**Kick-off: modular leg prostheses**

A group of rehabilitation clinics fits artificial legs, aligns them and pays for their upkeep. It wants one modular family. The set to design first is a right above-knee leg and a left below-knee leg, for two different wearers. We expect 300 sets a year. Every socket is shaped to one limb.

Needs:

- Wearers of up to 100 kg, to ISO 10328 level P5: 1,330 N at each step, 2,240 N proof. The knee must also bear 130 N m on stairs.
- The knee bends at least 110 degrees for sitting. It resists under load and lets the shank swing in walking.
- 40 hours between charges. A flat battery must never let the knee fold.
- Both legs with their liners weigh no more than 6 kg.
- The knee is no wider than 80 mm, to go under trousers.
- The clinic can realign each leg by at least 6 degrees in any direction with hand tools.
- The below-knee wearer frees the leg with one hand, at 30 N or less.
- Street use in rain, 0 to 40 °C.
- Foot, knee and the knee's wearing parts can be exchanged without remaking a socket.

It must fit what the clinics stock:

- tube of 30 x 2 mm
- pyramid couplings: 16 mm across the wide end, 10 mm high, faces at 14 degrees, on a dome of 25 mm radius, held by M8 set screws
- M36 x 1.5 socket threads and M10 liner pins
- feet of size 26 (right) and 25 (left)

For the first wearers the knee's axis lies 521 mm above the floor, and the below-knee socket's end 235 mm.

The works cost should stay under 4,000 euros a set. We are a prosthetics workshop with our own machine shop. We can't lay up or cure carbon laminate, and this volume won't pay for hardened injection tools.

# The design

## What a step does to the legs

I draw the P5 load through the ball of the foot, 114 mm ahead of the ankle, leaning 6 degrees back. It passes the right ankle's coupling at 99 mm, so the proof moment there is 2,240 N x 0.099 m = 222 N m. It passes 48 mm ahead of the knee and presses it straight with 108 N m. Stairs load the knee the other way, with 130 N m. These moments size the couplings, the knee's stop and its resistance.

## A knee that only brakes

Yielding at 60 degrees a second under 130 N m turns over 136 W. A motor for that needs a reducer and a large battery, though the wearer's hip already swings the leg. A mechanical lock is cheap but can't yield on stairs. A hydraulic brake can. A rotary vane needs seals along straight edges; a cylinder needs only round seals, which suits a lathe and the cost aim. So I take a linear damper on a crank.

A 26 mm piston has 531 mm², and a relief valve at 140 bar limits the rod to 7.4 kN. On a 20 mm crank the lever is 13 mm with the knee straight, above 17.5 mm from about 22 to 79 degrees, and 3 mm at 125 degrees. The damper therefore holds 130 N m only in that middle range, and 98 N m when straight. A longer crank would hold more but lengthen the 34 mm stroke, and a higher pressure would load rod, pins and bearings harder. Still, a knee that gives way on stairs can throw its wearer, so before release the relief valve must be set to open no lower than 190 bar: 531 mm² x 19 MPa x 13.1 mm = 132 N m when straight, and at least 130 N m up to about 98 degrees. The check valves, the O-rings that face this pressure and all that carries the 10.1 kN must be worked out again, and a trial must show that no loaded step on stairs bends the knee further. The model doesn't have these changes yet: it still has the relief valve at 140 bar and the parts worked out for that pressure.

## Safe without current

A stance needle always throttles the oil from under the piston. A second path, through a spool and a swing needle, opens only while a solenoid pushes the spool 2 mm. A spring shuts it. The reverse, a valve held shut by current, would let the knee fold on a flat battery.

At 300 degrees a second the rod moves at up to 5.24 rad/s x 20 mm = 105 mm/s and shifts 3.3 l/min, so check valves rated at 3.5 l/min serve. In the last 12 degrees of straightening the piston covers its port and leaves a small notch, which slows the shank before it meets a polyurethane bumper.

The entering rod displaces 2.7 cm³ into a reservoir behind a sprung divider. The divider has 5 mm of travel in hand for cold oil and 8.5 mm for warm.

## Carrying the knee within 80 mm

The rotor's hub is 42 mm wide. With washers, two 6 mm cheeks and 7 mm discs, the knee measures 70.2 mm. Bearing the axle directly in the frame would need arms up to the axis. Separate cheeks let the whole joint, damper included, be built on the bench and slid in from behind.

Each cheek carries its load on two rails, 4 mm wide and 1.5 mm high, in keyways inside the frame; one screw a side only holds it home. I estimate 110 MPa on the rails at each step and 160 at proof, still to be tested. Their flanks are held to 0.012 mm so that both bear.

The 12 mm axle is hardened bearing steel in two sealed needle bearings. At relief each takes up to 3.7 kN. With 11.5 mm from bearing to cheek, the axle sees 3.7 kN x 11.5 mm / 170 mm³ = 250 MPa.

## What 300 sets a year pay for

Cut from solid, the frame would start as a block of about 2.9 kg and become mostly chips. I have it investment cast in A356, with 1 mm of stock where the fork and the tube's seat are milled. The board's cover is printed in PA12 and painted, since no injection tool would pay. Rotor, cheeks and cylinder are milled from 7075 for strength at low mass. Round parts are turned, and liners and heel wedges are moulded.

## Couplings the clinics know

All four alignment joints use the given pyramid. Backing the M8 screws off by 3.6 mm frees a tilt of 7 degrees. The pyramid's corners are turned back to 19.5 mm, which leaves 0.3 mm to the receiver's 28 mm bore at full tilt. Pyramids are hardened 420 stainless steel, because set screws bite on their faces.

A 30 mm tube joins the right knee to its foot. On the left only 67 mm remain between the couplings. Two tube adapters would leave a tube of 33 mm, too short for two 30 mm seats, so a double receiver of 7075 replaces them.

## Springs underfoot

In spring steel of the same section, the four foot leaves would weigh about 2 kg against 0.42 kg in carbon, and take the set past 6 kg. We can't laminate, so the leaves are bought by size and weight category. The left one is the narrower: 2,240 N x 0.124 m = 278 N m on 42 x 9 mm gives 278,000 / (42 x 9² / 6) = 490 MPa, under half of what such a laminate bears. P5 loads the heel too; the 5.5 mm heel leaves must still be worked out for that. A milled adapter bolts to each forefoot leaf, with a wing over each edge.

## Two ways to hold a limb

Both sockets are PETG sheet, formed hot over a model of the limb. That needs no permanent tool and suits one-off shapes.

The thigh socket holds by suction under a bought seal ring. Over about 0.019 m², 0.03 bar carries 57 N, against 31 N for the hanging weight of a leg of 3.2 kg; the pull in swing is to be tested. Glue alone would be a poor hanger, so four M5 screws clamp the floor to a threaded anchor. Bought carbon casting tape, wound over both, spreads the load into the wall. Winding and curing it is still lay-up, which we can't do: the clinics must be asked to take it on before release.

Below the knee, a funnel steers the liner's toothed pin past a sprung slide. Its spring gives 4.3 N/mm: 15 N at rest, and 21 N once the 1.4 mm overlap is cleared.

## One board, and no lead across the knee

The controller, motion sensors and charger share a board behind the gasketed cover; the model doesn't specify its varnish yet. It reads a ring magnet in the rotor, so no cable crosses the axis. Two strain sensors above the tube tell heel load from toe load. The four plugs have different numbers of ways and can't be swapped. A 0.5 Ah cell allows 12.5 mA on average over 40 hours, of which the electronics take 8 mA.

## Building and repairing

The damper is assembled and filled first, then pinned to the rotor, and axle, stop and cheeks follow. This joint slides into the frame from behind; the lower pin and two cheek screws secure it. Cell, board and cover come next, then tube, foot and socket.

To change a damper, the clinic takes off the cover, unplugs the solenoid and frees its lead, undoes the two cheek screws and the lower pin's set screw, draws that pin by its thread and slides the joint out. The discs have a gap for a blade; the axle's screws behind them and the stop pin's screws beside them free the cheeks. The damper's upper pin then slides out once its set screw is undone. The socket stays as it is.

## Check against the brief

- **P5 loads:** to be tested, static and cyclic, before anyone wears a leg.
- **130 N m at the knee:** missed at both ends. It holds from about 22 to 79 degrees; the relief valve opens at 98 N m when straight and at 25 N m at 125 degrees.
- **Bend:** met, 125 degrees.
- **40 hours:** to be tested; 4.5 mA remain for the valve, which takes 0.93 A to pull in and 30% pulses to hold, so the number of strides decides. The clinics must name it before release. The two strain bridges take 2 x 3 V / 1 kohm = 6 mA while on; unless the 8 mA include that, they must be pulsed or the cell enlarged.
- **Flat battery:** the spool shuts and stance resistance stays; to be tested. Beyond about 105 degrees the knee gives under less than 80 N m. This stays open: the trial on stairs must cover a flat battery, and the crank must change if the knee is loaded there.
- **Mass:** met on an estimate of 5.2 kg, to be weighed.
- **Knee width:** met, 70.2 mm.
- **Alignment:** met, 7 degrees at every coupling.
- **Release force:** 21 N from the spring; friction to be tested.
- **Rain and temperature:** to be tested.
- **Exchange of units:** met; each comes off without touching a socket's shape.
- **Stocked parts, foot sizes and wearers' heights:** met. Tube, pyramids and threads are drawn to the given sizes, and the leaves are bought as 26 and 25. The knee's axis lies at 521 mm, the socket's end at 191 + 10 + 33.5 = 234.5 mm.
- **Cost:** not costed; castings, bought parts and our own hours must be priced against the 4,000 euros before release. The linear damper, cast frame, printed cover and formed sockets serve it.

Weak spots: the rails depend on close flanks. The lock's clamp ring slips at an estimated 60 N m of twist; the torsion test of ISO 10328 must show that this is enough, or its pinch screw must grow. The shin socket's model is drawn out whole, so the calf can only be as curved as a straight pull allows.

design.py (build123d, millimetres) builds the pieces and their assembly, and ends with product, the parts list, where each made piece names the folder of its shop programs. Its other words: bodies: what moves as one, the first standing still; joins: how the copies of a body hold; joints: a tree, each at 0 in the pose drawn; after: joints that move first; holds_by: the pair that keeps a setting, or hand, or load; lifted: off the floor for this move; stops: copies that meet at the end of a range; loops: pins that close a linkage; followers: pushed along until they touch; springs: their two ends; cables: drawn only; order: each copy with the way it comes from, and how far; show: about six seconds of the product at work; stands: false if it is held, hung or bolted down; mounted: what a wall, door or bench holds; comes_out: pulls right out; flexes: a piece that bends as the hinge; bends: pressed aside as the other moves; in_place: wound, tied or threaded where it sits; limbs: a latch, tab or flap that bends as part of its piece; carries: the load of its use; yearly: how many are made in a year; spec: the ratings, loads, sizes and flows of such a product; aside: pushed off its place meanwhile; drives: what moves each axis; tolerances: datums, sizes and fits that matter, by piece. Part 1 of 4:

FILE: design.py
"""Two modular leg prostheses: a right above-knee leg with a switched hydraulic knee, and a left below-knee leg with a pin lock."""
import functools
from math import acos, atan2, copysign, cos, degrees, hypot, pi, radians, sin, sqrt, tan

from build123d import *


SIDES = (-1, 1)
BASE = (Align.CENTER, Align.CENTER, Align.MIN)
TOP = (Align.CENTER, Align.CENTER, Align.MAX)
RIGHT, LEFT, BACK, FORE, UP, DOWN = (1, 0, 0), (-1, 0, 0), (0, 1, 0), (0, -1, 0), (0, 0, 1), (0, 0, -1)
BREAK, PRESS = 0.5, 0.03  # lead-in chamfers; interference in light metal

# ---- The above-knee leg, from the floor; the tube stands on x = y = 0 and the toe points to -y
ANKLE_Z = 141  # neck of the foot's pyramid
KNEE_Y, KNEE_Z = -11, 521
HEAD_Y, HEAD_Z = -3, 53  # neck of the knee's pyramid, from the knee axis
FLEXION, ALIGNMENT, FLEXURE = 125, 7, 7  # degrees at the knee, the pyramids and the leaves
TUBE_D, TUBE_WALL, TUBE_SEAT = 30, 2, 30  # standard prosthetic tube

# ---- The below-knee leg: its place, its turn, lean and pitch, and heights along its own axis
SHIN_AT, SHIN_TURN, SHIN_LEAN, SHIN_PITCH = (-488, 90, 41.1), -30, -9, 16
LOW_ANKLE_Z, LOCK_NECK_Z = 124, 191

# ---- Pyramid and receiver after the trade's modular pattern, from the pyramid's neck
PYRAMID_W, PYRAMID_H, PYRAMID_SLOPE, PYRAMID_D, PYRAMID_TIP = 16, 10, 14, 21, 19.5  # the corners are turned back to clear the tilted receiver
PYRAMID_ROOT = 2  # the radius in which each face meets the dome
DOME_R, DOME_D, DOME_FOOT, CROWN_D = 25, 36, -7, 38.4  # the knee's dome runs on down to the crown of its head
DOME_CENTRE = -sqrt(DOME_R**2 - (PYRAMID_D / 2) ** 2)
SPIGOT_D, SPIGOT_L, SPIGOT_PLAY, DRAW_GRIP, PEG_D, PEG_DEPTH, PEG_DROP = 18, 12, 0.03, 10, 5, 3, 8  # an M8 screw draws the knee's stud down with 26 kN, and two cross screws clock it
MOUTH_D, SEAT_D, RIM_D = 28, 33, 36
SET_D, SET_L, SET_Z, SET_PITCH, SET_BACK = 8, 14, 6.5, 1.25, 3.6  # SET_BACK: how far the screws are undone to align
COLLAR_THREAD, COLLAR_PITCH = 36, 1.5  # standard thread of lamination anchors
RECEIVER_D, RECEIVER_H, RECEIVER_TOP, RECEIVER_BORE = 42, 11, 32, 31
ADAPTER_D, ADAPTER_BEAD, ADAPTER_H, SLEEVE_D, SLEEVE_FLOOR = 39, 41, 13, 33.5, 17
LINK_D, LINK_WAIST, LINK_FLATS, LINK_END = 43, 33, 39, 20
LINK_L = LOCK_NECK_Z - LOW_ANKLE_Z

# ---- Thigh socket, from the neck of the knee's pyramid
ANCHOR_Z, ANCHOR_D, JAW_TOP, JAW_ROOM = 12, 45, 21.5, 1
LUG_W, LUG_OUT, PINCH_X, SLIT_W = 16, 31.5, 26.5, 1.5
CROSS_SLIT_X = -8  # in the anchor, a second slit frees the ring's two jaws as far as this
ANCHOR_FLANGE, FLANGE_Z, SOCKET_Z = 70, 30.5, 36  # the socket's floor lies on the flange, and the tape is wound over both
FLOOR_SCREW_R, SUNK_HEAD = 24.5, 11.2  # four ISO 10642 M5 hold the socket on the anchor
RESIN_HOLE, RESIN_HOLE_R, RESIN_HOLE_TURNS = 6, 29, (30, 150, 210, 330)  # the tape's resin keys into the flange
FLOOR_PLATE, FLOOR_T, FLOOR_RIM, FLOOR_SLOPE = (87, 75), 3.5, 0.5, 45
SOCKET_AT, SOCKET_WALL, LINER_WALL, LINER_GAP = (12, -5), 3.5, 2, 0.1
SOCKET_CORNERS = [(42, 0, 8), (82, 31, 70), (96, 281)]  # radius, height and blend, from the socket's floor
THIGH_BRIM = [(-110, 220), (-55, 220, 70), (45, 165, 70), (110, 165)]  # high at the hip, low at the groin
OVAL = (1.02, 0.88)  # the section's width and depth against a circle, so that it can't turn on the limb
LINER_CUFF, SEAL_WAIST, WAIST_SUNK, WAIST_RAMP = 5, (74, 98), 2.2, 5  # the liner's waist holds the seal ring
SEAL_BAND, SEAL_GRIP, SEAL_LIPS, LIP_REACH = 1, 0.15, (76, 84, 92), 4.5
FOLDED_LIP = [(0, -0.7), (1.6, 2.2), (1.6, 4.8), (1, 4.8), (0.9, 2.6), (0, 1)]  # out from the band, and up
WRAP_ROWS = [(14, 0, 25), (18, 1.5, 30), (23, 3, 38.5), (34, 5.5, 52.5), (49, 11, 65.3), (62, 12.5, 74.8)]  # height, shift toward the socket's axis, radius
WRAP_TOP, WRAP_SLOPE = 53, 6
WRAP_LAPS, LAP_STEP = [(29, (-3, -2, 0)), (39, (4, 5, 0))], 0.5  # the edges of the wound tape: height and tilt
VALVE_SLOPE, VALVE_TURN, VALVE_D, VALVE_FLANGE = 54, 20, 16, 24  # low on the inner side: the wall's slope there, and degrees toward the back

# ---- Knee, from its axis
ROTOR_TOP, ROTOR_W, HUB_W, NOSE_R, SHOULDER_Z, CHEEK_GAP = HEAD_Z + DOME_FOOT, 57.6, 42, 30.5, 22, 0.6  # the shoulder passes over the cheek's neck
# One smooth flank from the nose to the sloping shoulders: height, half width, front and back from the pyramid's axis, fullness
HEAD_ROWS = [(-31, 26, -27, 47, 3), (-18, 27.7, -30.3, 47, 2.9), (0, 28.6, -32.5, 47, 2.8), (14, ROTOR_W / 2, -33, 46, 2.5), (28, 28, -33.5, 42, 2.2), (37, 26.8, -32, 36.5, 2.05),
             (42, 24.2, -28.2, 28.5, 2), (ROTOR_TOP, 19.6, -21, 19.6, 2), (49, 14.5, -13, 11.5, 2)]
BROW = [(-26, ROTOR_TOP), (-30.5, 33.5)]  # the facet over the cap
BROW_BACK, THROAT, NAPE = -27, (8.5, 37.5), (19.5, ROTOR_TOP)
SLOT_W, SLOT_Y, SLOT_TOP = 10.6, 3, 27.5
EAR_D, EAR_RECESS, EAR_BORE, EAR_SEAT, EAR_HEAD, EAR_OUT = 10.5, 8.8, 5.3, 22, 26, 30.5
LIGHTENING, LIGHTENING_W, HUB_R = (19.3, -100, -42), 9, 18.5  # a curved slot under the cheeks: radius, first and last angle
CRANK_R, CRANK_ANGLE, PIN_D, PIN_PLAY, PIN_SCREW_L, CRANK_SCREW_X, PIVOT_SCREW_X = 20, 42, 8, 0.03, 6, 13, 21  # the damper's pins slide in, and a set screw holds each
CRANK = (CRANK_R * sin(radians(CRANK_ANGLE)), CRANK_R * cos(radians(CRANK_ANGLE)))
AXLE_D, AXLE_END_D, AXLE_END_L, BEARING_D, BEARING_L = 12, 10, 5.8, 16, 14  # HK1214-2RS, greased for life behind a lip at each end
THRUST_D, THRUST_BORE, THRUST_T, END_PLAY, AXLE_PLAY = 22, AXLE_D + 0.3, 1, 0.1, (0.01, 0.02)
CHEEK_X, CHEEK_T, CHEEK_R, CHEEK_BLEND, THROAT_Y = HUB_W / 2 + THRUST_T + END_PLAY, 6, 23.5, 3.2, 7.5
CHEEK_OUT = CHEEK_X + CHEEK_T
TONGUE_Y, TONGUE_Z, CHEEK_SCREW = (-21, 17.5), (-70, -33.5), (-15.5, -41)
RAIL_Y, RAIL_Z, RAIL_W, RAIL_H, RAIL_PLAY, RAIL_PLACE = (-17.5, 16.5), (-50, -58), 4, 1.5, 0.03, 0.012  # two rails on each tongue carry the knee's load, and the screw only holds them home
TONGUE_STEP, LAND_Z, LAND_SLOPE = 2.5, (-62, -52), 20  # below the upper rail the tongue steps in, and a land thickens the frame's wall behind the lower keyway
RAIL_X, STEP_PLAY = (CHEEK_OUT, CHEEK_OUT - TONGUE_STEP), 0.2  # the step clears the land, so that the cheek seats only round its screw
KEYWAY_DEPTH, KEYWAY_END, KEYWAY_CUTTER = RAIL_H + 0.2, -16.5, 16
SCREW_FACE = 32.2  # the screw's head lies just under the frame's skin
DISC_D, DISC_RIM, DISC_H, DISC_GROOVE, DISC_GRIP, DISC_HOLLOW, DISC_PRY = 53, 3.5, 7, (34, 43), 2.5, 5.2, (47, 1.2)  # a blade goes under the rim to lift the disc
STOP, STOP_BOSS, STOP_WASHER = (-22.5, -21), 14, (12, 4.3, 1)
STOP_D, STOP_END_D, STOP_SUNK = 11, 8, 4.5
BUMPER_D, BUMPER_BORE, BUMPER_L, CRADLE_R = 16, STOP_D - 0.2, 43.5, 1.5  # 64 Shore D, captive between the cheeks
MAGNET_D, MAGNET_BORE, MAGNET_L, MAGNET_SUNK = 30, 22, 5, 0.2  # a ring round the axle, magnetised across
FRAME_ROWS = [(-180, 20.5, -17, 27), (-178, 22.8, -19.4, 29.3), (-173, 24.3, -22, 30), (-151, 26.5, -28, 30), (-110, 29, -36, 29),
              (-75, 31.5, -41, 29), (-45, 33.8, -43.6, 35), (-33, 34, -44, 36)]  # height, half width, front, back
FRAME_BOTTOM, FRAME_TOP, FULLNESS = FRAME_ROWS[0][0], FRAME_ROWS[-1][0], 3
FORK_W, FORK_FLOOR, FORK_FRONT, FORK_R, FLOOR_HOLE, STOCK, WELL_FRONT = 34.4, -146, -16, 4.2, 20, 1, -24
FRAME_BACK = [(20, -25), (20, -48, 40), (14, -72, 40), (14, -129, 4), (23, -129, 4), (23, FORK_FLOOR), (45, FORK_FLOOR)]  # the open back
ROOM_Z, ROOM_W, ROOM_FRONT, ROOM_R = (-128, -66.5), (24, 27.5), (-29, -38), (18, 20)
BULKHEAD, BULKHEAD_W, BULKHEAD_R, CAST_R, SCALLOP = (-29.5, -26), 52, 12, 1.5, 0.9  # the reservoir swings into the scallop
CHIN, CHIN_W, CHIN_DEPTH = (22, 140, 220), 7, 29  # a curved slot is milled from below, ahead of the tube's seat
CLAMP_Y, CLAMP_Z, CLAMP_R, CLAMP_W, CLAMP_SEAT, CLAMP_SLIT = 32, -168, 8.5, 36, 10, 2
PIVOT = (-KNEE_Y, -134.5)  # the damper's lower pin
PIVOT_L, PIVOT_END, CRANK_PIN_L = 50, -23.8, 40
CAP_ROWS = [(-66, 32.7, -42.4, 30), (-40, 34.6, -44.8, 30), (-15, 33.8, -45.5, 30), (0, 31, -44, 30), (15, 28.3, -40.5, 30), (34, 24.5, -33.5, 30)]
CAP_EDGE = [(-50, 30.5), (-28.5, 30.5, 2), (-28, 12, 40), (-29, -8, 30), (-30.2, -18, 12), (-30.2, -27, 4), (-25, -31.5, 3), (-25, -50, 18), (-34, -62.5, 12), (-50, -63.5)]
CAP_WALL, CAP_GAP, CAP_RIM = 2, 0.3, (11, 30.8)  # the raised rim beside the stop pin: radius, half width
CAP_SCREWS, CAP_SEAT, CAP_BOSS, CAP_RIB_X, CAP_RIB_Z = (19, -31.5), -30, 5, (23, 25.5), (-56, -34)  # the driver passes between the reservoir and the bumper
SHIELD_Y, SHIELD_W, SHIELD_TAPER, SHIELD_Z, BAY_W, BAY_TOP = (-33.2, -31.2), 44, (37, -5), (-60.5, 12), 33, 9  # the wall behind the board, and the bay that the cap shuts on it
FOAM_T, FOAM_SHUT = 1.5, 1  # the cap's gasket, free and squeezed
BOARD_W, BOARD_Z, BOARD_Y, BOARD_T, BOARD_R, BOARD_HOLE = 32, (-49, 8), -34.2, 1.6, 1, 2.7
BOARD_SCREWS = [(-12, -29.5), (12, -29.5), (0, 4.5)]
PLUGS = {"cell": -11.8, "valve": -5.4, "sensors": 2.5, "charge": 11.4}  # along the board's lower edge, with 3, 2, 6 and 4 ways, so that none fits another's socket
LEAD_Y, LEAD_HOLE, LEAD_SLIT, WIRE_D, CORD_D = -35.7, 2.8, 0.8, 0.8, 1.6
PASS_W, PASS_Y, PASS_TOP, PASS_R, GROMMET_T, GROMMET_GRIP = 32, (-38, -31), -60, 2, 6, 0.2  # the plugs' way into the cap
CELL, CELL_Z, CELL_PAD, PAD_L = (6, 25, 40), -111, 0.8, 35
SENSOR, SENSORS = (9, 6, 2.5), [(0, -9), (6.5, 25.5)]
CHARGE_D, CHARGE_L, CHARGE_AT = 8, 5, (0, -82)

# ---- Damper, from its lower pin
BORE, ROD_D, RUNNING = 26, 10, 0.06
BARREL_D, BARREL_TOP, BORE_FLOOR, BLOCK_Z, BLOCK_TOP, BLOCK_FRONT, BLOCK_BACK, BLOCK_CHAMFER = 32, 101, 42, 10, 44, -34.5, 26, 5
EYE_W, EYE_T, EYE_CHAMFER, EYE_LEAD, BUSH_D, BUSH_L, PIVOT_BUSH_L, PIVOT_FLANGE = 32, 16, 4, 0.5, 10, 10, 9.5, (15, 1)
SUMP_D, SUMP_Z, FILL_Z, FILL_GASKET = 18, 14, 16.5, (9, 5.2, 1)
RISER, RISER_R, RISER_TOP, PORT_Z, PORT_D, PORT_SLOPE = (14.5, 10.5), 4.5, 88, 83, 2.8, 37
TANK, TANK_R, TANK_TOP, TANK_D, TANK_FLOOR, TANK_THREAD, WELL_D, WELL_Z = (12, -22), 9.5, 98, 14, 38, 16, 10, 20.5
VALVE, VALVE_R, VALVE_TOP, VALVE_FLOOR = (-10, -24), 7.5, 57, 14
SLEEVE_OUT, SLEEVE_ROOT, SLEEVE_ENDS, SLEEVE_BAND, GALLERY_W, INLET_Z, OUTLET_Z, SLEEVE_PORT, SLEEVE_VENT = 8.5, 6.8, (22, 49), 32, 4.4, 37, 30, 2.5, (1.5, 24)
NEEDLE_D, NEEDLE_DEPTH, NEEDLE_THREAD, NEEDLE_PITCH, NEEDLE_TAPPED, ORIFICE = 6, 34, 8, 0.5, 8.3, 3.5
NEEDLE_L, NEEDLE_HEAD, NEEDLE_RING_Z, NEEDLE_CONE, SCREW_SLOT = 36.5, 5, -10.5, (2.2, 4, 6), (1, 1.5)  # cone: tip, base, length
METER_W, METER_SLOPE, METER_PLAY = 0.5, 10, 0.012  # the stance needle's slot, in a tip that is ground to its orifice
# Each needle's x, z and lift off its seat. As set, the knee yields at 60 deg/s under 75 N m; at 300 deg/s it bends against 6 N m and, in mid-swing, straightens against 8 N m
SETTINGS = {"stance needle": (-11, 26.5, 1.5), "swing needle": (-11, INLET_Z, 1.5), "extension needle": (RISER[0], INLET_Z, 1)}
KEEPER_X, KEEPER_Z, KEEPER_T, KEEPER_HOLE, KEEPER_SCREWS = (-15, 18.5), (22.5, 41), 1.5, 5, [(-3.5, 32), (7, 32)]
CROSS_Z, CHECK_D, CHECK_L, CHECK_WAY, PLUG_L = 29, 8, 7, 5, {4: 4, 5: 5.5, 9: 10}
CHECKS = [((0.5, BLOCK_FRONT, CROSS_Z), BACK, 23.5, 28), ((15.5, BLOCK_BACK, 24), FORE, 25.5, 46)]  # mouth, way, depths of the shoulder and of the way beyond it
INSERT_L, INSERT_PITCH, INSERT_NOSE, INSERT_KEY = 8.5, 1, (6.8, 3), 4  # the first is a screw-in insert, M8 x 1: the pressure under the piston pushes it away from its shoulder
RELIEF_BAR, RELIEF_D, RELIEF_L, RELIEF_X = 140, 4, 8, 8
GLAND_Z, GLAND_D, GLAND_SEAT_Z, GLAND_THREAD, GLAND_FLANGE, GLAND_TOP, GLAND_RING_Z, SEAL_Z, WIPER_Z = 89, 27, 88.8, 29, 31.5, 103, 91.1, 92.5, 99.5
PISTON_L, PISTON_Z, PISTON_RING_Z, PISTON_BOSS, PISTON_PLAY, ROD_THREAD, ROD_PILOT, ROD_BALL = 11, 76.9, 2.4, (11.5, 2), 0.04, 6, 1, 17
ROD_PITCH, ROD_ROOT = 1, 4.6  # the piston is screwed against the rod's shoulder with 4 N m
GALLERY_D, GALLERY_Z, BLEED_D = 22, (5.1, 8.8), 1  # the cushion: a gallery under the piston's top land, and a half-round notch across that land
SHIM, REFILL_D, REFILL_R = (24, ROD_THREAD, 0.1), 2.2, 10.3
SPOOL_D, SPOOL_Z, SPOOL_L, SPOOL_STEM, SPOOL_NOSE, SPOOL_LAP, SPOOL_STROKE, SPOOL_PLAY = 5, 27.5, 22.5, 3.6, 3, 0.8, 2, 0.008  # matched to its sleeve, which is honed after it is pressed in
SOLENOID_D, SOLENOID_L, SOLENOID_THREAD, SOLENOID_NOSE, GASKET = 13, 21, 10, 5.5, (13.5, 10.2, 1)
DIVIDER_Z, DIVIDER_L, DIVIDER_POCKET, DIVIDER_FLOOR, LID_L, LID_H, LID_D, VENT_D, MEMBRANE = 43, 24, 11.4, 8, 5, 2, 17.4, 3.4, (8, 0.5)
STILL, SLIDING = 0.18, 0.12  # squeeze of O-rings
DAMPER_L = hypot(CRANK[0] - PIVOT[0], CRANK[1] - PIVOT[1])
DAMPER_LEAN = degrees(atan2(CRANK[0] - PIVOT[0], CRANK[1] - PIVOT[1]))

# ---- Feet. Their leaves are carbon and epoxy, cured in an autoclave; they are bought by size and weight category, trimmed and drilled.
# The proof load at the ball stresses them to about 500 MPa, under half of what such a laminate bears.
STEP_LOAD, PROOF_LOAD, LOAD_LEAN, KNEE_LOAD = 1330, 2240, 6, 130  # ISO 10328, level P5: newtons, and the degrees that their line leans back from the ball; N m on stairs
LEAF_Y, LEAF_T, LEAF_SLOPE, ANKLE_R, MIDFOOT_L, BALL_R, TOE_RISE = 14, 9, 16, 47, 80, 63, 7
LEAF_TAPER, TOE_TAPER, TOE_R, TOE_NOTCH, TOE_EYE = 3, 1, 22, (8, 7), (5, 19)  # tapers: degrees; the eye in the split: diameter, place along the toe
BALL_T = LEAF_T - MIDFOOT_L * sin(radians(LEAF_TAPER))
LEAF_RISE, LEAF_SCALLOP = 5, (24.5, 28)  # the leaf's top stands above the adapter, round a cone in which the receiver tilts
SOLE_W, SOLE_T, SOLE_L = 24, 2, (8, 35)  # the pad under each toe, and how far it runs on behind and before the ball
MIDFOOT_Z = SOLE_T + BALL_T + BALL_R * (1 - cos(radians(LEAF_SLOPE))) + MIDFOOT_L * sin(radians(LEAF_SLOPE))
MIDFOOT_Y = LEAF_Y - ANKLE_R * (1 - sin(radians(LEAF_SLOPE)))
UPRIGHT_Z = MIDFOOT_Z + ANKLE_R * cos(radians(LEAF_SLOPE))
RIGHT_FOOT, LEFT_FOOT = (ANKLE_Z, 49, 64, 47), (LOW_ANKLE_Z, 42, 57, 43)  # height of the neck, widths at the ankle and the ball, length of the toes
SPLIT_W, SPLIT_END, LEAF_HOLE = 1.5, 10, 8.5
BOLT_S, BOLT_X, BOLT_HOLE, STRAP_S, STRAP = 61, 16, 6.4, 75, (42, 8, 1.5)  # S: along the midfoot
HEEL_T, HEEL_S, HEEL_R, HEEL_FALL, ROCKER_R, ROCKER_RISE, HEEL_EDGE = 5.5, (28, 69), 170, 11, 40, 6, 2
RIGHT_HEEL, LEFT_HEEL = (63, 53, 57), (54, 46, 52)  # widths at the bolts and at the round end, and how far back that lies
NUT_D, NUT_L, NUT_FLANGE, NUT_T, NUT_FLATS, NUT_HOLE, NUT_SEAT = 9.2, 4, 16, 2, 13, 9.5, 10.2  # its seat is spot-faced this far under the forefoot's top
WASHER_D, WASHER_T, LEAF_WASHER = 18, 1.6, (16, 8.4, 1.6)
WEDGE_Y, WEDGE_W = (-12, 2), 36  # 70 Shore A
BLOCK_D, BLOCK_SHOULDER, BLOCK_CHIN, BLOCK_RIM = 38, 11, 16, (40, 4)
BLOCK_BOLTS = [(s * 12, -18) for s in SIDES]  # side by side, where the leaf's moment has run out
WING_T, WING_PLAY, WING_BACK, WING_POINT = 2.3, 0.2, (22, -39), (11, -51, 6)  # a wing lies over each edge of the leaf: its rear corner, and its rounded point
VAULT_WALL, VAULT_TOP, VAULT_R, WEB_Y, WEB_Z, WEB_R, WING_RELIEF = 7.5, -26, 14, 6, -40, 7, 1.2  # the hollow between the wings, and the web behind it; the leaf bears on that, and is free below
ARCH_W, ARCH_TOP, ARCH_FLOOR, FLUTE, FLUTE_AT = 16, -12, -11.5, (9, 28, 5.5), (4.5, -5)
FOOT_PITCH, FOOT_RELIEF, FOOT_STUD_L = 1.5, 2.5, 11.5  # the M18 thread of a foot's pyramid

# ---- Pin lock, from its underside
LOCK_Z, LOCK_H, LOCK_D, LOCK_RING_D, LOCK_LUG_H, LOCK_LUG_OUT, LOCK_PINCH_X = LOCK_NECK_Z + 10, 33.5, 56, 58, 11, 38, 33
LOCK_STUD_END, LOCK_THREAD_L, LOCK_BORE_L, LOCK_BOLTS, STUD_HOLLOW = -18.5, 9.5, 12.5, 28, (29, 10.5)
LOCK_SLIT_X, SLIT_END_D, SLIT_END_DEPTH = 0, 4, 14  # the cross slit frees half of the ring and ends in a round hole in each wall; the other half carries the leg
SLIDE_Z, SLIDE_D, SLIDE_ENDS, SLIDE_FLAT, SLIDE_KEY, LIP_T, LIP_X, SLIDE_TRAVEL = 22.5, 14, (-19, 14), 4, 5.7, 1.2, 2.6, 3
SLIDE_BORE_END, SLIDE_POCKET, SLIDE_PLAY = 23, (9, 5), 0.15
GUIDE_THREAD, GUIDE_D, GUIDE_SEAT, GUIDE_END, BUTTON_D, BUTTON_END, BUTTON_STEM = 16, 18, -26, -38, 12.5, -70, (6, 14)
KEY_SEAT, KEY_HEAD = -22, 14.5
LOCK_POCKET_Y, LOCK_POCKET_D, LOCK_POCKET_DEPTH = 18, 14, 18  # it lightens the housing behind the slide, under the plate
PLATE_H, PLATE_RIM, BOND_GAP = 12, 1.5, 0.5  # from the socket's floor; polyurethane fills the gap
FUNNEL_SLOPE, PLATE_SEAT, PLATE_SCREW_Z, GUIDE_BUSH, GUIDE_FLANGE = 20, 4, 4, 12, 15
LOCK_PIN_D, LOCK_PIN_ROOT, LOCK_PIN_THREAD, LOCK_PIN_STUD, TOOTH, TEETH_BELOW, TEETH = 8, 5, 10, 13, 4, 4, 12  # standard M10 liner pin

# ---- Shin socket and liner, from the socket's underside
SHIN_ROWS = [(14, 22.5, 24), (22.5, 31, 33), (33, 37.5, 42.5), (46, 40, 51.5), (62, 40.5, 60), (83, 40.5, 65.7), (120, 40.5, 68.2), (280, 40.5, 68.2), (315, 42, 68.2), (350, 44.5, 68.2),
             (380, 45.5, 68.2)]  # height, and the reach to the inner and the outer side of the line of draw, without draft
SHIN_WALL, SHIN_PULL, SHIN_DRAFT = 4, 3, 1.2  # the line of draw leans from the lock's axis by the second, in degrees
SHIN_BRIM, BRIM_TURN = [(-80, 307), (-18, 364, 40), (22, 364, 22), (40, 274, 20), (76, 268)], -35  # low under the kneecap and behind the knee
NECK_RINGS, NECK_TOP, NECK_DRAFT, NECK_BLEND = [(26.5, SHIN_WALL), (27.7, 9.5), (28.9, 15)], 32, 4.3, 2  # inside: the radius and height at which each ring begins
LINER_END, LINER_FLOOR, LINER_TOP, LINER_TOP_TILT = 47, 13, 455, (-17, 6)
LINER_TOE = [(LINER_END, 0, 0, 15), (51, 1, 0, 27), (61, 4.5, 0, 42)]  # height, centre, radius
LINER_KNEE = [(398, -1, 8, 62), (425, 7, 23, 64.5), (490, 26, 52, 68.5)]  # it follows the wearer's bent knee
UMBRELLA_D, UMBRELLA_HUB, UMBRELLA_Z = 40, 20, (-11, 4, 7)  # from the liner's end: hub's foot, flange's underside and top
KEY_HOLE_D, KEY_HOLE_R, KEY_HOLES = 5, 15, 8  # the silicone flows through the flange


# ---------------------------------------------------------------- sketches and holes
def outline(points):
    """A face through points (u, v); a third number is the radius of the arc that ends there, positive if it turns right."""
    edges = []
    for a, b in zip(points, [*points[1:], points[0]]):
        p, q = Vector(*a[:2]), Vector(*b[:2])
        if len(b) == 3:
            sag = b[2] - copysign(sqrt(max(b[2] ** 2 - (q - p).length ** 2 / 4, 0)), b[2])
            edges.append(Edge.make_three_point_arc(p, (p + q) / 2 + Vector(p.Y - q.Y, q.X - p.X).normalized() * sag, q))
        elif (q - p).length > 1e-6:
            edges.append(Edge.make_line(p, q))
    face = Face(Wire(edges))
    return face if face.normal_at().Z > 0 else -face


def blended(corners):
    """Points for outline() from corners (u, v); a third number rounds that corner."""
    points = []
    for k, c in enumerate(corners):
        if len(c) == 2:
            points.append(c)
            continue
        at = Vector(*c[:2])
        a, b = (at - Vector(*corners[k - 1][:2])).normalized(), (Vector(*corners[(k + 1) % len(corners)][:2]) - at).normalized()
        reach = c[2] * tan(acos(a.dot(b)) / 2)
        points += [tuple(at - a * reach)[:2], (*tuple(at + b * reach)[:2], copysign(c[2], -a.cross(b).Z))]
    return points


def half(*points):
    """The half section of a round piece about z, through points (diameter, z)."""
    return Plane.XZ * outline([(p[0] / 2, *p[1:]) for p in points])


def side_view(points, x=0):
    return Plane.YZ.offset(x) * outline(points)


def hull(circles):
    """The outline of a band drawn tight round circles (x, y, r), given anticlockwise."""
    ways = [atan2(b[1] - a[1], b[0] - a[0]) - acos((a[2] - b[2]) / hypot(b[0] - a[0], b[1] - a[1])) for a, b in zip(circles, [*circles[1:], circles[0]])]
    points = []
    for (x, y, r), start, end in zip(circles, [ways[-1], *ways], ways):
        turn = (end - start) % (2 * pi)
        points += [(x + r * cos(start), y + r * sin(start)), *((x + r * cos(start + turn * f), y + r * sin(start + turn * f), -r) for f in (0.5, 1))]
    return outline(points)


def slot_points(u, low, high, w):
    """An upright slot with round ends."""
    r = w / 2
    return [(u + r, low + r, -r), (u + r, high - r), (u - r, high - r, -r), (u - r, low + r)]


def polar(r, angle):
    """A point (y, z) at an angle from the top toward the back."""
    return r * sin(radians(angle)), r * cos(radians(angle))


def curved_slot(r, first, last, width):
    w = width / 2
    return [(*polar(r + w, first), w), (*polar(r + w, last), r + w), (*polar(r - w, last), w), (*polar(r - w, first), w - r)]


def facing(at, way):
    return Plane(at, z_dir=way).location


def hole(at, along, d, depth, **more):
    """A drilled hole; more: tap, tap_depth, pitch, ream, countersink, flat (its floor)."""
    return {"at": list(at), "along": list(along), "d": d, "depth": depth, **more}


def drill(holes):
    """Cuts holes from the piece that is being built."""
    for h in holes:
        d, depth = h.get("ream", h["d"]), h["depth"]
        wall = [(h["tap"], 0), (h["tap"], h["tap_depth"]), (d, h["tap_depth"])] if "tap" in h else [(d, 0)]
        if "countersink" in h:
            wall = [(h["countersink"], 0), (wall[0][0], (h["countersink"] - wall[0][0]) / 2), *wall[1:]]
        section = half((0, 0), *wall, (d, depth), (0, depth + (0 if h.get("flat") else 0.3 * d)))
        add(facing(h["at"], h["along"]) * Solid.revolve(section, 360, Axis.Z), mode=Mode.SUBTRACT)


def lead_in(at, d, bore):
    """Cuts the 30 degree cone that takes an O-ring down into a bore."""
    with Locations(at):
        Cone(bore / 2, d / 2, (d - bore) / 2 / tan(radians(30)), align=TOP, mode=Mode.SUBTRACT)


def seal_groove(d, sealed, z, cord, squeeze=STILL):
    """Points of an O-ring's groove, going up a face of diameter d that runs against the diameter sealed."""
    root, w = sealed + copysign(2 * (1 - squeeze) * cord, d - sealed), 0.68 * cord
    return [(d, z - w), (root, z - w), (root, z + w), (d, z + w)]


def smooth(rows, count):
    """Rows at even steps along curves that pass through the given rows and never overshoot them."""
    steps = [hypot(b[0] - a[0], max(abs(v - u) for u, v in zip(a[1:], b[1:]))) for a, b in zip(rows, rows[1:])]
    rates = [[(v - u) / h for u, v in zip(a, b)] for a, b, h in zip(rows, rows[1:], steps)]
    slopes = [rates[0], *([2 * p * q / (p + q) if p * q > 0 else 0 for p, q in zip(a, b)] for a, b in zip(rates, rates[1:])), rates[-1]]
    out = []
    for i in range(count):
        s, k = i * sum(steps) / (count - 1), 0
        while k < len(steps) - 1 and s > steps[k]:
            s, k = s - steps[k], k + 1
        t, h = s / steps[k], steps[k]
        out.append([(1 + 2 * t) * (1 - t) ** 2 * a + t * (1 - t) ** 2 * h * p + t * t * (3 - 2 * t) * b + t * t * (t - 1) * h * q for a, b, p, q in zip(rows[k], rows[k + 1], slopes[k], slopes[k + 1])])
    return out


def shell_body(rows, count, wall=0):
    """A smooth solid through rows (height, half width, front, back, and a fullness of its own if it has one), widest at y = 0, less a wall."""
    sections = []
    for z, w, front, back, *own in smooth(rows, count):
        n, ways = own[0] if own else FULLNESS, [(sin(k * pi / 16), cos(k * pi / 16)) for k in range(32)]
        reach = [(abs(u) ** n + abs(v) ** n) ** (-1 / n) for u, v in ways]
        points = [Vector((w - wall) * u * r, ((back if v > 0 else -front) - wall) * v * r, z) for (u, v), r in zip(ways, reach)]
        sections.append(Wire([Edge.make_spline(points, periodic=True, parameters=list(range(33)))]))
    return Solid.make_loft(sections)


def inset(rows, wall):
    """Round rows (height, x, y, radius), a wall further in."""
    near = [(rows[max(k - 1, 0)], rows[min(k + 1, len(rows) - 1)]) for k in range(len(rows))]
    leans = [atan2(b[3] - a[3], b[0] - a[0]) for a, b in near]
    return [(z + wall * sin(lean), x, y, r - wall * cos(lean)) for (z, x, y, r), lean in zip(rows, leans)]


def limb_body(rows):
    return Solid.make_loft([Wire.make_circle(r, Plane((x, y, z))) for z, x, y, r in rows])


# ---------------------------------------------------------------- pyramids and receivers
def dome_z(d):
    return DOME_CENTRE + sqrt(DOME_R**2 - d * d / 4)


def set_screw_axes():
    """For each of a receiver's four screws: where its tip meets the pyramid, and the way out."""
    slope = radians(PYRAMID_SLOPE)
    r = PYRAMID_W / 2 - (PYRAMID_H - SET_Z) * tan(slope)
    return [(Vector(r * u, r * v, SET_Z), Vector(u * cos(slope), v * cos(slope), -sin(slope))) for u, v in ((0, -1), (1, 0), (0, 1), (-1, 0))]


SET_HOLES = [hole(tip + way * 15.5, -way, 6.8, 14, tap=SET_D, tap_depth=12) for tip, way in set_screw_axes()]
FAR_END = Location((0, 0, LINK_L), (180, 0, 0))
LINK_HOLES = SET_HOLES + [{**h, "at": [h["at"][0], h["at"][1], LINK_L - h["at"][2]], "along": [*h["along"][:2], -h["along"][2]]} for h in SET_HOLES]
MOUTH = [(MOUTH_D, dome_z(MOUTH_D)), (SEAT_D, dome_z(SEAT_D), DOME_R), (RIM_D, dome_z(SEAT_D))]
DOME = [(DOME_D, dome_z(DOME_D)), (PYRAMID_D, 0, -DOME_R), (PYRAMID_D, PYRAMID_H / 2), (PYRAMID_TIP, PYRAMID_H), (0, PYRAMID_H)]
SPIGOT_Z = DOME_FOOT - PEG_DROP
STUD_THREAD = hole((0, 0, DOME_FOOT - SPIGOT_L), UP, 6.8, 14, tap=8, tap_depth=12)
STUD_HOLES = [hole((s * SPIGOT_D / 2, 0, SPIGOT_Z), (-s, 0, 0), PEG_D + 0.1, PEG_DEPTH + BREAK, flat=True) for s in SIDES]


def cut_pyramid():
    neck = PYRAMID_W / 2 - PYRAMID_H * tan(radians(PYRAMID_SLOPE))
    flank = side_view(blended([(neck, 0, PYRAMID_ROOT), (PYRAMID_D, 0), (PYRAMID_D, PYRAMID_H), (PYRAMID_W / 2, PYRAMID_H)]))
    for turn in range(0, 360, 90):
        extrude(flank.rotate(Axis.Z, turn), PYRAMID_D, both=True, mode=Mode.SUBTRACT)


def stud_section(stock=0):
    d, end = SPIGOT_D - SPIGOT_PLAY + 2 * stock, DOME_FOOT - SPIGOT_L
    return half((0, end), (d - 2 * (BREAK + stock), end), (d, end + BREAK + stock), (d, DOME_FOOT), (CROWN_D, DOME_FOOT), (CROWN_D, dome_z(CROWN_D)), *DOME[1:])


def make_stud():
    """The pyramid of the knee."""
    with BuildPart() as stud:
        revolve(stud_section(), Axis.Z)
        cut_pyramid()
        drill([STUD_THREAD, *STUD_HOLES])
    return stud.part


def lock_stud_section():
    d, depth = STUD_HOLLOW
    return half((0, LOCK_STUD_END + depth), (d, LOCK_STUD_END + depth), (d, LOCK_STUD_END), (COLLAR_THREAD - 2.4, LOCK_STUD_END), (COLLAR_THREAD, LOCK_STUD_END + 1.2), *DOME)


def make_lock_stud():
    """A pyramid on a hollow M36 thread, which leaves room for the tip of the liner's pin."""
    with BuildPart() as stud:
        revolve(lock_stud_section(), Axis.Z)
        cut_pyramid()
    return stud.part


def socket_receiver_section():
    root = COLLAR_THREAD - 2.4
    return half(*MOUTH, (RECEIVER_D, RECEIVER_H - 1.5), (RECEIVER_D, RECEIVER_H), (root, RECEIVER_H), (root, RECEIVER_H + 2.5), (COLLAR_THREAD, RECEIVER_H + 2.5),
                (COLLAR_THREAD, RECEIVER_TOP - 1.2), (root, RECEIVER_TOP), (RECEIVER_BORE + 2 * BREAK, RECEIVER_TOP), (RECEIVER_BORE, RECEIVER_TOP - BREAK),
                (RECEIVER_BORE, RECEIVER_H + 7), (MOUTH_D, RECEIVER_H + 4))


def make_socket_receiver():
    with BuildPart() as receiver:
        revolve(socket_receiver_section(), Axis.Z)
        drill(SET_HOLES)
    return receiver.part


def tube_adapter_section():
    top, seat, ledge = SLEEVE_FLOOR + TUBE_SEAT, TUBE_D + 0.1, TUBE_D - 2 * TUBE_WALL - 1
    return half(*MOUTH, (ADAPTER_D, -2), (ADAPTER_D, ADAPTER_H - 4), (ADAPTER_BEAD, ADAPTER_H - 3), (ADAPTER_BEAD, ADAPTER_H - 1.5), (SLEEVE_D, ADAPTER_H + 1),
                (SLEEVE_D, top - BREAK), (SLEEVE_D - 2 * BREAK, top), (seat + 2 * BREAK, top), (seat, top - BREAK), (seat, SLEEVE_FLOOR), (ledge, SLEEVE_FLOOR), (ledge, ADAPTER_H + 1), (MOUTH_D, ADAPTER_H - 1))


def make_tube_adapter():
    with BuildPart() as adapter:
        revolve(tube_adapter_section(), Axis.Z)
        drill(SET_HOLES)
    return adapter.part


def double_receiver_section():
    end = [(LINK_D, 7), (LINK_D, LINK_END - 7), (LINK_WAIST, LINK_END)]
    far = [(d, LINK_L - z) for d, z in reversed([MOUTH[1][:2], MOUTH[2], *end])]
    return half(*MOUTH, *end, *far, (MOUTH_D, LINK_L - dome_z(MOUTH_D), DOME_R))


def make_double_receiver():
    with BuildPart() as link:
        revolve(double_receiver_section(), Axis.Z)
        Box(LINK_FLATS, LINK_FLATS, 3 * LINK_L, mode=Mode.INTERSECT)
        drill(LINK_HOLES)
    return link.part


TUBE_Z = ANKLE_Z + SLEEVE_FLOOR
TUBE_L = KNEE_Z + FRAME_BOTTOM + TUBE_SEAT - TUBE_Z


def make_sleeve(outside, inside, length):
    with BuildPart() as sleeve:
        Cylinder(outside / 2, length, align=BASE)
        Cylinder(inside / 2, length, align=BASE, mode=Mode.SUBTRACT)
    return sleeve.part


def make_tube():
    return make_sleeve(TUBE_D, TUBE_D - 2 * TUBE_WALL, TUBE_L)


# ---------------------------------------------------------------- thigh socket
def pinch_holes(x, z):
    return [hole((x, -LUG_W / 2, z), BACK, 5.5, LUG_W / 2, flat=True), hole((x, 0, z), BACK, 4.2, LUG_W / 2 + 4, tap=5, tap_depth=LUG_W / 2 + 1.6)]


def lugged(d, out):
    """A ring's outline with the lug of its pinch screw, rounded for a 6 mm cutter."""
    r, y, blend = d / 2, LUG_W / 2, 3.2
    x = sqrt((r + blend) ** 2 - (y + blend) ** 2)
    meet = (x * r / (r + blend), (y + blend) * r / (r + blend))
    return outline([(x, -y, blend), *blended([(x, -y), (out, -y, 2), (out, y, 2), (x, y)])[1:], (*meet, blend), (-r, 0, -r), (meet[0], -meet[1], -r)])


ANCHOR_PINCH = (PINCH_X, (ANCHOR_Z + JAW_TOP) / 2)
FLANGE_T = SOCKET_Z - FLANGE_Z
FLOOR_SCREWS = [polar(FLOOR_SCREW_R, turn) for turn in range(0, 360, 90)]
FLANGE_HOLES = [*(hole((*polar(RESIN_HOLE_R, turn), SOCKET_Z), DOWN, RESIN_HOLE, FLANGE_T + 1) for turn in RESIN_HOLE_TURNS),
                *(hole((*at, SOCKET_Z), DOWN, 4.2, FLANGE_T + 2.9, flat=True, tap=5, tap_depth=FLANGE_T + 1.6) for at in FLOOR_SCREWS)]


def make_anchor():
    """Threaded ring, screwed under the socket and wound into the wrap. Its upper half carries the leg; the two jaws under the cross slit touch nothing but the receiver, and lock its turn."""
    with BuildPart() as anchor:
        extrude(Plane.XY.offset(ANCHOR_Z) * lugged(ANCHOR_D, LUG_OUT), FLANGE_Z - ANCHOR_Z)
        with Locations((0, 0, FLANGE_Z)):
            Cylinder(ANCHOR_FLANGE / 2, FLANGE_T, align=BASE)
        Hole(COLLAR_THREAD / 2)
        with Locations((CROSS_SLIT_X, 0, JAW_TOP)):
            Box(ANCHOR_D, 2 * ANCHOR_D, SLIT_W, align=(Align.MIN, Align.CENTER, Align.MIN), mode=Mode.SUBTRACT)
        with Locations((ANCHOR_FLANGE / 2, 0, 0)):
            Box(ANCHOR_FLANGE, SLIT_W, JAW_TOP + SLIT_W, align=BASE, mode=Mode.SUBTRACT)
        drill([*FLANGE_HOLES, *pinch_holes(*ANCHOR_PINCH)])
    return anchor.part


def oval(section, wall):
    r = SOCKET_CORNERS[1][0]
    x, y = ((k * r - wall) / (r - wall) for k in OVAL)
    return Solid.revolve(section, 360, Axis.Z).transform_geometry(Matrix([[x, 0, 0, 0], [0, y, 0, 0], [0, 0, 1, 0]]))


def thigh_side(z, depth):
    """A point (radius, height) at a depth under the socket's outside, where that is a cone."""
    _, (r1, z1, _), (r2, z2) = SOCKET_CORNERS
    lean = atan2(z2 - z1, r2 - r1)
    return r2 - (z2 - z) / tan(lean) - depth / sin(lean), z


def thigh_body(wall, floor=0, waisted=False):
    """The socket's outside, a wall further in and with its floor raised."""
    (r0, z0, b0), (r1, z1, b1), (r2, z2) = SOCKET_CORNERS
    rise, lean = atan2(z1 - z0, r1 - r0), atan2(z2 - z1, r2 - r1)
    mitre, mean, (low, high) = wall / cos((lean - rise) / 2), (lean + rise) / 2, SEAL_WAIST
    waist = [(low - WAIST_RAMP, 0), (low, WAIST_SUNK), (high, WAIST_SUNK), (high + WAIST_RAMP, 0)] if waisted else []
    side = [thigh_side(z, wall + sunk) for z, sunk in (*waist, (z2, 0))]
    corners = [(0, wall + floor), (r0 - wall * tan(rise / 2) + floor / tan(rise), wall + floor, b0 - wall), (r1 - mitre * sin(mean), z1 + mitre * cos(mean), b1 - wall), *side, (0, z2)]
    return oval(Plane.XZ * outline(blended(corners)), wall)


def over(brim):
    """What lies above a socket's brim, as seen from the side."""
    return outline([*blended(brim), (brim[-1][0], 450), (brim[0][0], 450)])


def over_thigh_brim(lift=0):
    return Solid.extrude((Plane.XZ * over(THIGH_BRIM)).moved(Pos(0, -120, lift)), (0, 240, 0))


def valve_place():
    """A point on the blend above the socket's end, and the way out there."""
    (r0, z0, _), (r1, z1, blend), _ = SOCKET_CORNERS
    rise, slope, turn = atan2(z1 - z0, r1 - r0), radians(VALVE_SLOPE), radians(VALVE_TURN)
    start = blended([(r0, z0), *SOCKET_CORNERS[1:]])[1]
    r, z = start[0] + blend * (sin(slope) - sin(rise)), start[1] + blend * (cos(rise) - cos(slope))
    return Vector(r * cos(turn) * OVAL[0], r * sin(turn) * OVAL[1], z), Vector(cos(turn) / OVAL[0], sin(turn) / OVAL[1], -1 / tan(slope)).normalized()


VALVE_AT, VALVE_WAY = valve_place()
FLOOR_PLACES = [(x - SOCKET_AT[0], y - SOCKET_AT[1]) for x, y in FLOOR_SCREWS]
THIGH_HOLES = [hole(VALVE_AT, -VALVE_WAY, VALVE_D + 0.2, 3 * SOCKET_WALL), *(hole((*at, 0), UP, 5.5, 2 * SOCKET_WALL) for at in FLOOR_PLACES)]


def make_thigh_socket():
    with BuildPart() as socket:
        add(thigh_body(0))
        add(thigh_body(SOCKET_WALL), mode=Mode.SUBTRACT)
        add(over_thigh_brim(), mode=Mode.SUBTRACT)
        drill(THIGH_HOLES)
    return socket.part


FLOOR_HOLES = [hole((*at, FLOOR_T), DOWN, 5.5, FLOOR_T + 1, countersink=SUNK_HEAD) for at in FLOOR_PLACES]
FLOOR_CHAMFER = (FLOOR_T - FLOOR_RIM) / tan(radians(FLOOR_SLOPE))


def make_floor_plate():
    """Lies inside the socket under the liner, and clamps the socket's floor on the anchor; its bed of polyurethane seals the screws' holes."""
    a, b = (size / 2 for size in FLOOR_PLATE)
    with BuildPart() as plate:
        with BuildSketch():
            Ellipse(a - FLOOR_CHAMFER, b - FLOOR_CHAMFER)
        with BuildSketch(Plane.XY.offset(FLOOR_T - FLOOR_RIM)) as rim:
            Ellipse(a, b)
        loft()
        extrude(rim.sketch, FLOOR_RIM)
        drill(FLOOR_HOLES)
    return plate.part


LINER_DEPTH = SOCKET_WALL + LINER_GAP


def thigh_liner_bodies():
    """The liner's outside and its hollow."""
    return thigh_body(LINER_DEPTH, FLOOR_T, True), thigh_body(LINER_DEPTH + LINER_WALL, FLOOR_T, True)

def make_thigh_liner():
    outside, hollow = thigh_liner_bodies()
    with BuildPart() as liner:
        add(outside)
        add(hollow, mode=Mode.SUBTRACT)
        add(over_thigh_brim(LINER_CUFF), mode=Mode.SUBTRACT)
    return liner.part


WRAP_WAY = Vector(*SOCKET_AT).normalized()
WRAP_RIM = Plane((0, 0, WRAP_TOP), z_dir=WRAP_WAY * tan(radians(WRAP_SLOPE)) + Vector(UP))


def wrap_cone():
    """Round at the anchor, and as oval as the socket at its rim."""
    rows = [(z, shift, [r * (1 + (k - 1) * shift / WRAP_ROWS[-1][1]) for k in OVAL]) for z, shift, r in smooth(WRAP_ROWS, 12)]
    return Solid.make_loft([Wire([Edge.make_ellipse(*radii, Plane((WRAP_WAY.X * shift, WRAP_WAY.Y * shift, z)))]) for z, shift, radii in rows])


@functools.cache
def wrap_body():
    """Each turn of tape lies a step proud of the one below."""
    cone = wrap_cone()
    laps = [(Pos(0, 0, -k * LAP_STEP) * cone).split(Plane(Location((0, 0, z), tilt))) for k, (z, tilt) in enumerate(WRAP_LAPS, 1)]
    edges = [Plane(Location((0, 0, z), tilt)) for z, tilt in WRAP_LAPS]
    bands = [band.split(edge, Keep.BOTTOM) for band, edge in zip([cone, *laps], edges)]
    return laps[-1].fuse(*bands)


def wrap_key_room():
    """Room for the anchor's lug, its screw and the key."""
    return Solid.make_box(ANCHOR_D, 2.5 * LUG_W, JAW_TOP, Plane((PINCH_X - 6, -1.75 * LUG_W, 0.2)))


def make_wrap():
    """Carbon tape, wet with resin and wound by hand over the anchor's flange and up the socket's roughened end. It leads the anchor's load into the socket's wall; putty keeps the jaws free."""
    body = wrap_body()
    with BuildPart() as wrap:
        add(body)
        split(bisect_by=WRAP_RIM, keep=Keep.BOTTOM)
        add(Pos(*SOCKET_AT, SOCKET_Z) * thigh_body(0), mode=Mode.SUBTRACT)
        extrude(lugged(ANCHOR_D, LUG_OUT), FLANGE_Z, mode=Mode.SUBTRACT)
        with Locations((0, 0, FLANGE_Z)):
            Cylinder(ANCHOR_FLANGE / 2, FLANGE_T, align=BASE, mode=Mode.SUBTRACT)
        Cylinder(ANCHOR_D / 2 + JAW_ROOM, JAW_TOP + SLIT_W, align=BASE, mode=Mode.SUBTRACT)
        Box(LUG_OUT + JAW_ROOM, LUG_W + 2 * JAW_ROOM, JAW_TOP + SLIT_W, align=(Align.MIN, Align.CENTER, Align.MIN), mode=Mode.SUBTRACT)
        add(wrap_key_room(), mode=Mode.SUBTRACT)
    return wrap.part


# ---------------------------------------------------------------- knee
STOP_R, STOP_ANGLE = hypot(*STOP), degrees(atan2(*STOP)) % 360


def head_body():
    return shell_body(HEAD_ROWS, 16).moved(Pos(0, HEAD_Y))


def cradle_tip(angle, s):
    """The ends of the round between a cradle and the rotor's rim: on the rim, and in the cradle."""
    r, reach = NOSE_R - CRADLE_R, BUMPER_D / 2 + CRADLE_R
    turn = angle + s * degrees(acos((r * r + STOP_R**2 - reach**2) / (2 * r * STOP_R)))
    pin = Vector(polar(STOP_R, angle))
    return polar(NOSE_R, turn), tuple(pin + (Vector(polar(r, turn)) - pin) * BUMPER_D / 2 / reach)[:2]


def rotor_side_view():
    """Brow, nose, hub, tail and nape. Nose and tail each have a cradle that lands on the bumper."""
    deepest, tail = STOP_R - BUMPER_D / 2, STOP_ANGLE - FLEXION
    (nose_rim, nose_seat), (tail_rim, tail_seat) = cradle_tip(STOP_ANGLE, 1), cradle_tip(tail, -1)
    throat, flat = blended([polar(NOSE_R, CRANK_ANGLE), (*THROAT, 4.2), NAPE]), degrees(acos(HUB_R / deepest))
    return [BROW[0], BROW[1], *blended([BROW[1], (BROW_BACK, BROW[1][1] - 0.8, 3.2), (BROW_BACK, sqrt(NOSE_R**2 - BROW_BACK**2))])[1:],
            (*nose_rim, -NOSE_R), (*nose_seat, -CRADLE_R), (*polar(deepest, STOP_ANGLE), BUMPER_D / 2), polar(HUB_R, STOP_ANGLE - flat), (*polar(HUB_R, tail + flat), -HUB_R),
            polar(deepest, tail), (*tail_seat, BUMPER_D / 2), (*tail_rim, -CRADLE_R), (*throat[0], -NOSE_R), *throat[1:]]


EAR_Z = HEAD_Z + SPIGOT_Z
ROTOR_BORES = [hole((HUB_W / 2, 0, 0), LEFT, AXLE_D + 1, HUB_W + 2), hole((HUB_W / 2, *CRANK), LEFT, PIN_D - 0.2, HUB_W + 2, ream=PIN_D + PIN_PLAY, countersink=PIN_D + 0.8)]
BEARING_SEATS = {s: hole((s * HUB_W / 2, 0, 0), (-s, 0, 0), BEARING_D - PRESS, BEARING_L + BREAK, flat=True, countersink=BEARING_D + BREAK) for s in SIDES}
EAR_HOLES = {s: [hole((s * ROTOR_W / 2, HEAD_Y, EAR_Z), (-s, 0, 0), EAR_D + 0.1, ROTOR_W / 2 - EAR_SEAT, flat=True),
                 hole((s * EAR_SEAT, HEAD_Y, EAR_Z), (-s, 0, 0), 4.2, EAR_SEAT - 4, tap=PEG_D, tap_depth=EAR_SEAT - 6)] for s in SIDES}
CRANK_WAY = Vector(0, *CRANK).normalized()
CRANK_SCREW = hole(Vector(CRANK_SCREW_X, 0, 0) + CRANK_WAY * (NOSE_R + BREAK), -CRANK_WAY, 3.3, NOSE_R + BREAK - CRANK_R, tap=4, tap_depth=NOSE_R + BREAK - CRANK_R - 2)
DRAW_Z = ROTOR_TOP - SPIGOT_L - DRAW_GRIP
DRAW_HOLES = [hole((0, HEAD_Y, ROTOR_TOP - SPIGOT_L), DOWN, 8.5, DRAW_GRIP + 1), hole((0, HEAD_Y, -NOSE_R), UP, 14, NOSE_R + DRAW_Z, flat=True)]
MAGNET_GROOVE = (MAGNET_BORE - 0.2, MAGNET_D + 0.2)
STUD_SEAT = hole((0, HEAD_Y, ROTOR_TOP), DOWN, SPIGOT_D, SPIGOT_L + BREAK, flat=True, countersink=SPIGOT_D + 1)


def boss_blend(gap=0):
    """The ends of the round between a cheek's rim and the top of its stop boss, a gap further out."""
    r, reach = CHEEK_R + CHEEK_BLEND, STOP_BOSS / 2 + CHEEK_BLEND
    turn = STOP_ANGLE + degrees(acos((r * r + STOP_R**2 - reach**2) / (2 * r * STOP_R)))
    return polar(CHEEK_R + gap, turn), tuple(Vector(STOP) + (Vector(polar(r, turn)) - STOP) * (STOP_BOSS / 2 + gap) / reach)[:2]


def cheek_room(s):
    """Where a cheek turns. The rotor's flank runs round it down to the stop, and the disc hides the gap."""
    r, far, (rim, boss) = CHEEK_R + CHEEK_GAP, ROTOR_TOP, boss_blend(CHEEK_GAP)
    return side_view([(-far, STOP[1]), STOP, boss, (*rim, CHEEK_GAP - CHEEK_BLEND), (sqrt(r * r - SHOULDER_Z**2), SHOULDER_Z, r), (far, SHOULDER_Z), (far, -far), (-far, -far)], s * HUB_W / 2)


def rotor_void():
    return side_view(curved_slot(*LIGHTENING, LIGHTENING_W))


def rod_room():
    w = SLOT_W / 2
    return Plane.XZ.offset(-SLOT_Y) * outline(blended([(-w, -NOSE_R), (w, -NOSE_R), (w, SLOT_TOP, 4.2), (-w, SLOT_TOP, 4.2)]))


def make_rotor():
    with BuildPart() as rotor:
        add(head_body())
        extrude(side_view(rotor_side_view()), ROTOR_W, both=True, mode=Mode.INTERSECT)
        for s in SIDES:
            extrude(cheek_room(s), ROTOR_W, dir=(s, 0, 0), mode=Mode.SUBTRACT)
        extrude(rod_room(), ROTOR_W, dir=BACK, mode=Mode.SUBTRACT)
        extrude(rotor_void(), HUB_W / 2, both=True, mode=Mode.SUBTRACT)
        with BuildSketch(Plane.YZ.offset(HUB_W / 2)):
            Circle(MAGNET_GROOVE[1] / 2)
            Circle(MAGNET_GROOVE[0] / 2, mode=Mode.SUBTRACT)
        extrude(amount=-MAGNET_L - MAGNET_SUNK, mode=Mode.SUBTRACT)
        drill([*ROTOR_BORES, *BEARING_SEATS.values(), *EAR_HOLES[-1], *EAR_HOLES[1], CRANK_SCREW, STUD_SEAT, *DRAW_HOLES])
    return rotor.part


def stud_collar_section():
    return half((EAR_BORE, EAR_SEAT), (EAR_D, EAR_SEAT), (EAR_D, EAR_OUT - 0.3), (EAR_D - 0.6, EAR_OUT), (EAR_RECESS, EAR_OUT), (EAR_RECESS, EAR_HEAD), (EAR_BORE, EAR_HEAD))


def make_stud_collar():
    """The bright boss round each of the screws that clock the knee's pyramid."""
    with BuildPart() as collar:
        revolve(stud_collar_section(), Axis.Z)
    return collar.part


def cheek_holes(s):
    """Those drilled from the outer face; and the seats of the axle and the stop pin, from the inner one."""
    inward, outward = (-s, 0, 0), (s, 0, 0)
    return ([hole((s * CHEEK_OUT, *CHEEK_SCREW), inward, 4.2, CHEEK_T + 4, tap=5, tap_depth=CHEEK_T + 1.6), hole((s * CHEEK_OUT, *STOP), inward, 4.5, CHEEK_T + 1)],
            [hole((s * CHEEK_X, 0, 0), outward, AXLE_END_D - 0.2, CHEEK_T + 1.5, ream=AXLE_END_D, countersink=AXLE_END_D + 0.6),
             hole((s * CHEEK_X, *STOP), outward, STOP_END_D + PIN_PLAY, STOP_SUNK, flat=True, countersink=STOP_END_D + 0.6)])


def cheek_side_view():
    """Round the axle and the stop pin, then down the neck to the tongue."""
    (front, back), (low, high), boss, blend = TONGUE_Y, TONGUE_Z, STOP_BOSS / 2, CHEEK_BLEND
    (rim, top), throat = boss_blend(), (high**2 + THROAT_Y**2 - CHEEK_R**2) / (2 * (CHEEK_R - high))
    neck = Vector(front - blend, STOP[1] - sqrt((boss + blend) ** 2 - (front - blend - STOP[0]) ** 2))
    meet, nape = neck + (Vector(*STOP) - neck).normalized() * blend, Vector(THROAT_Y, high + throat).normalized() * CHEEK_R
    return [(nape.X, nape.Y, throat), (CHEEK_R, 0, -CHEEK_R), (0, CHEEK_R, -CHEEK_R), (*rim, -CHEEK_R), (*top, blend), (STOP[0] - boss, STOP[1], -boss), (meet.X, meet.Y, -boss), (front, neck.Y, blend),
            *blended([(front, neck.Y), (front, low, 3), (back, low, 8), (back, high, 3), (THROAT_Y, high)])[1:]]


def rails(s):
    (front, back), r = RAIL_Y, (RAIL_W - RAIL_PLAY) / 2
    return [side_view(blended([(front, z - r, 1), (back, z - r, 1), (back, z + r, 1), (front, z + r, 1)]), s * (x + RAIL_H)) for x, z in zip(RAIL_X, RAIL_Z)]


def tongue_step(s):
    """All of the tongue's outer face that lies below the upper rail."""
    front, back, low, high = TONGUE_Y[0] - 1, TONGUE_Y[1] + 1, TONGUE_Z[0] - 1, RAIL_Z[0] - (RAIL_W - RAIL_PLAY) / 2
    return side_view([(front, low), (back, low), (back, high), (front, high)], s * CHEEK_OUT)


def make_cheek(s):
    """Carries one end of the axle and of the stop pin. Its rails slide from behind into keyways inside the frame, on which they bear with up to 110 MPa at each step and 160 at the proof load."""
    with BuildPart() as cheek:
        extrude(side_view(cheek_side_view(), s * CHEEK_OUT), CHEEK_T, dir=(-s, 0, 0))
        extrude(tongue_step(s), TONGUE_STEP + STEP_PLAY, dir=(-s, 0, 0), mode=Mode.SUBTRACT)
        extrude(rails(s), RAIL_H + STEP_PLAY, dir=(-s, 0, 0))
        with BuildSketch(Plane.YZ.offset(s * CHEEK_OUT)):  # the disc is pressed in here
            Circle(DISC_GROOVE[1] / 2)
            Circle(DISC_GROOVE[0] / 2, mode=Mode.SUBTRACT)
        extrude(amount=-s * DISC_GRIP, mode=Mode.SUBTRACT)
        for holes in cheek_holes(s):
            drill(holes)
    return cheek.part


def make_left_cheek():
    return make_cheek(-1)


def make_right_cheek():
    return make_cheek(1)


def side_disc_section():
    spigot, inner, sag = DISC_GROOVE[1] + 0.08, DISC_GROOVE[0] + 5, DISC_H - DISC_RIM
    return half((0, DISC_HOLLOW), (18, DISC_HOLLOW), (inner, 1), (inner, 0.3 - DISC_GRIP), (spigot - 2 * BREAK, 0.3 - DISC_GRIP), (spigot, 0.8 - DISC_GRIP), (spigot, 0), (DISC_PRY[0], 0),
                DISC_PRY, (DISC_D, DISC_PRY[1]), (DISC_D, DISC_RIM - 1), (DISC_D - 2, DISC_RIM, -1.2), (0, DISC_H, -((DISC_D / 2 - 1) ** 2 + sag**2) / (2 * sag)))


def make_side_disc():
    with BuildPart() as disc:
        revolve(side_disc_section(), Axis.Z)
    return disc.part


AXLE_L, STOP_L = 2 * (CHEEK_X + AXLE_END_L), 2 * (CHEEK_X + STOP_SUNK)
AXLE_HOLES = [hole((0, 0, s * AXLE_L / 2), (0, 0, -s), 4.2, 14, tap=5, tap_depth=11) for s in SIDES]
STOP_HOLES = [hole((0, 0, s * STOP_L / 2), (0, 0, -s), 3.3, 12, tap=4, tap_depth=9.5) for s in SIDES]


def axle_section(stock=0):
    d, end = AXLE_D - AXLE_PLAY[0] + 2 * stock, AXLE_END_D - AXLE_PLAY[1] + 2 * stock
    upper = [(d, CHEEK_X - 0.3), (d - 0.6, CHEEK_X), (end, CHEEK_X), (end, AXLE_L / 2 - BREAK - stock), (AXLE_END_D - 2 * BREAK, AXLE_L / 2), (0, AXLE_L / 2)]
    return half(*((dia, -z) for dia, z in reversed(upper)), *upper)


def make_axle():
    with BuildPart() as axle:
        revolve(axle_section(), Axis.Z)
        drill(AXLE_HOLES)
    return axle.part
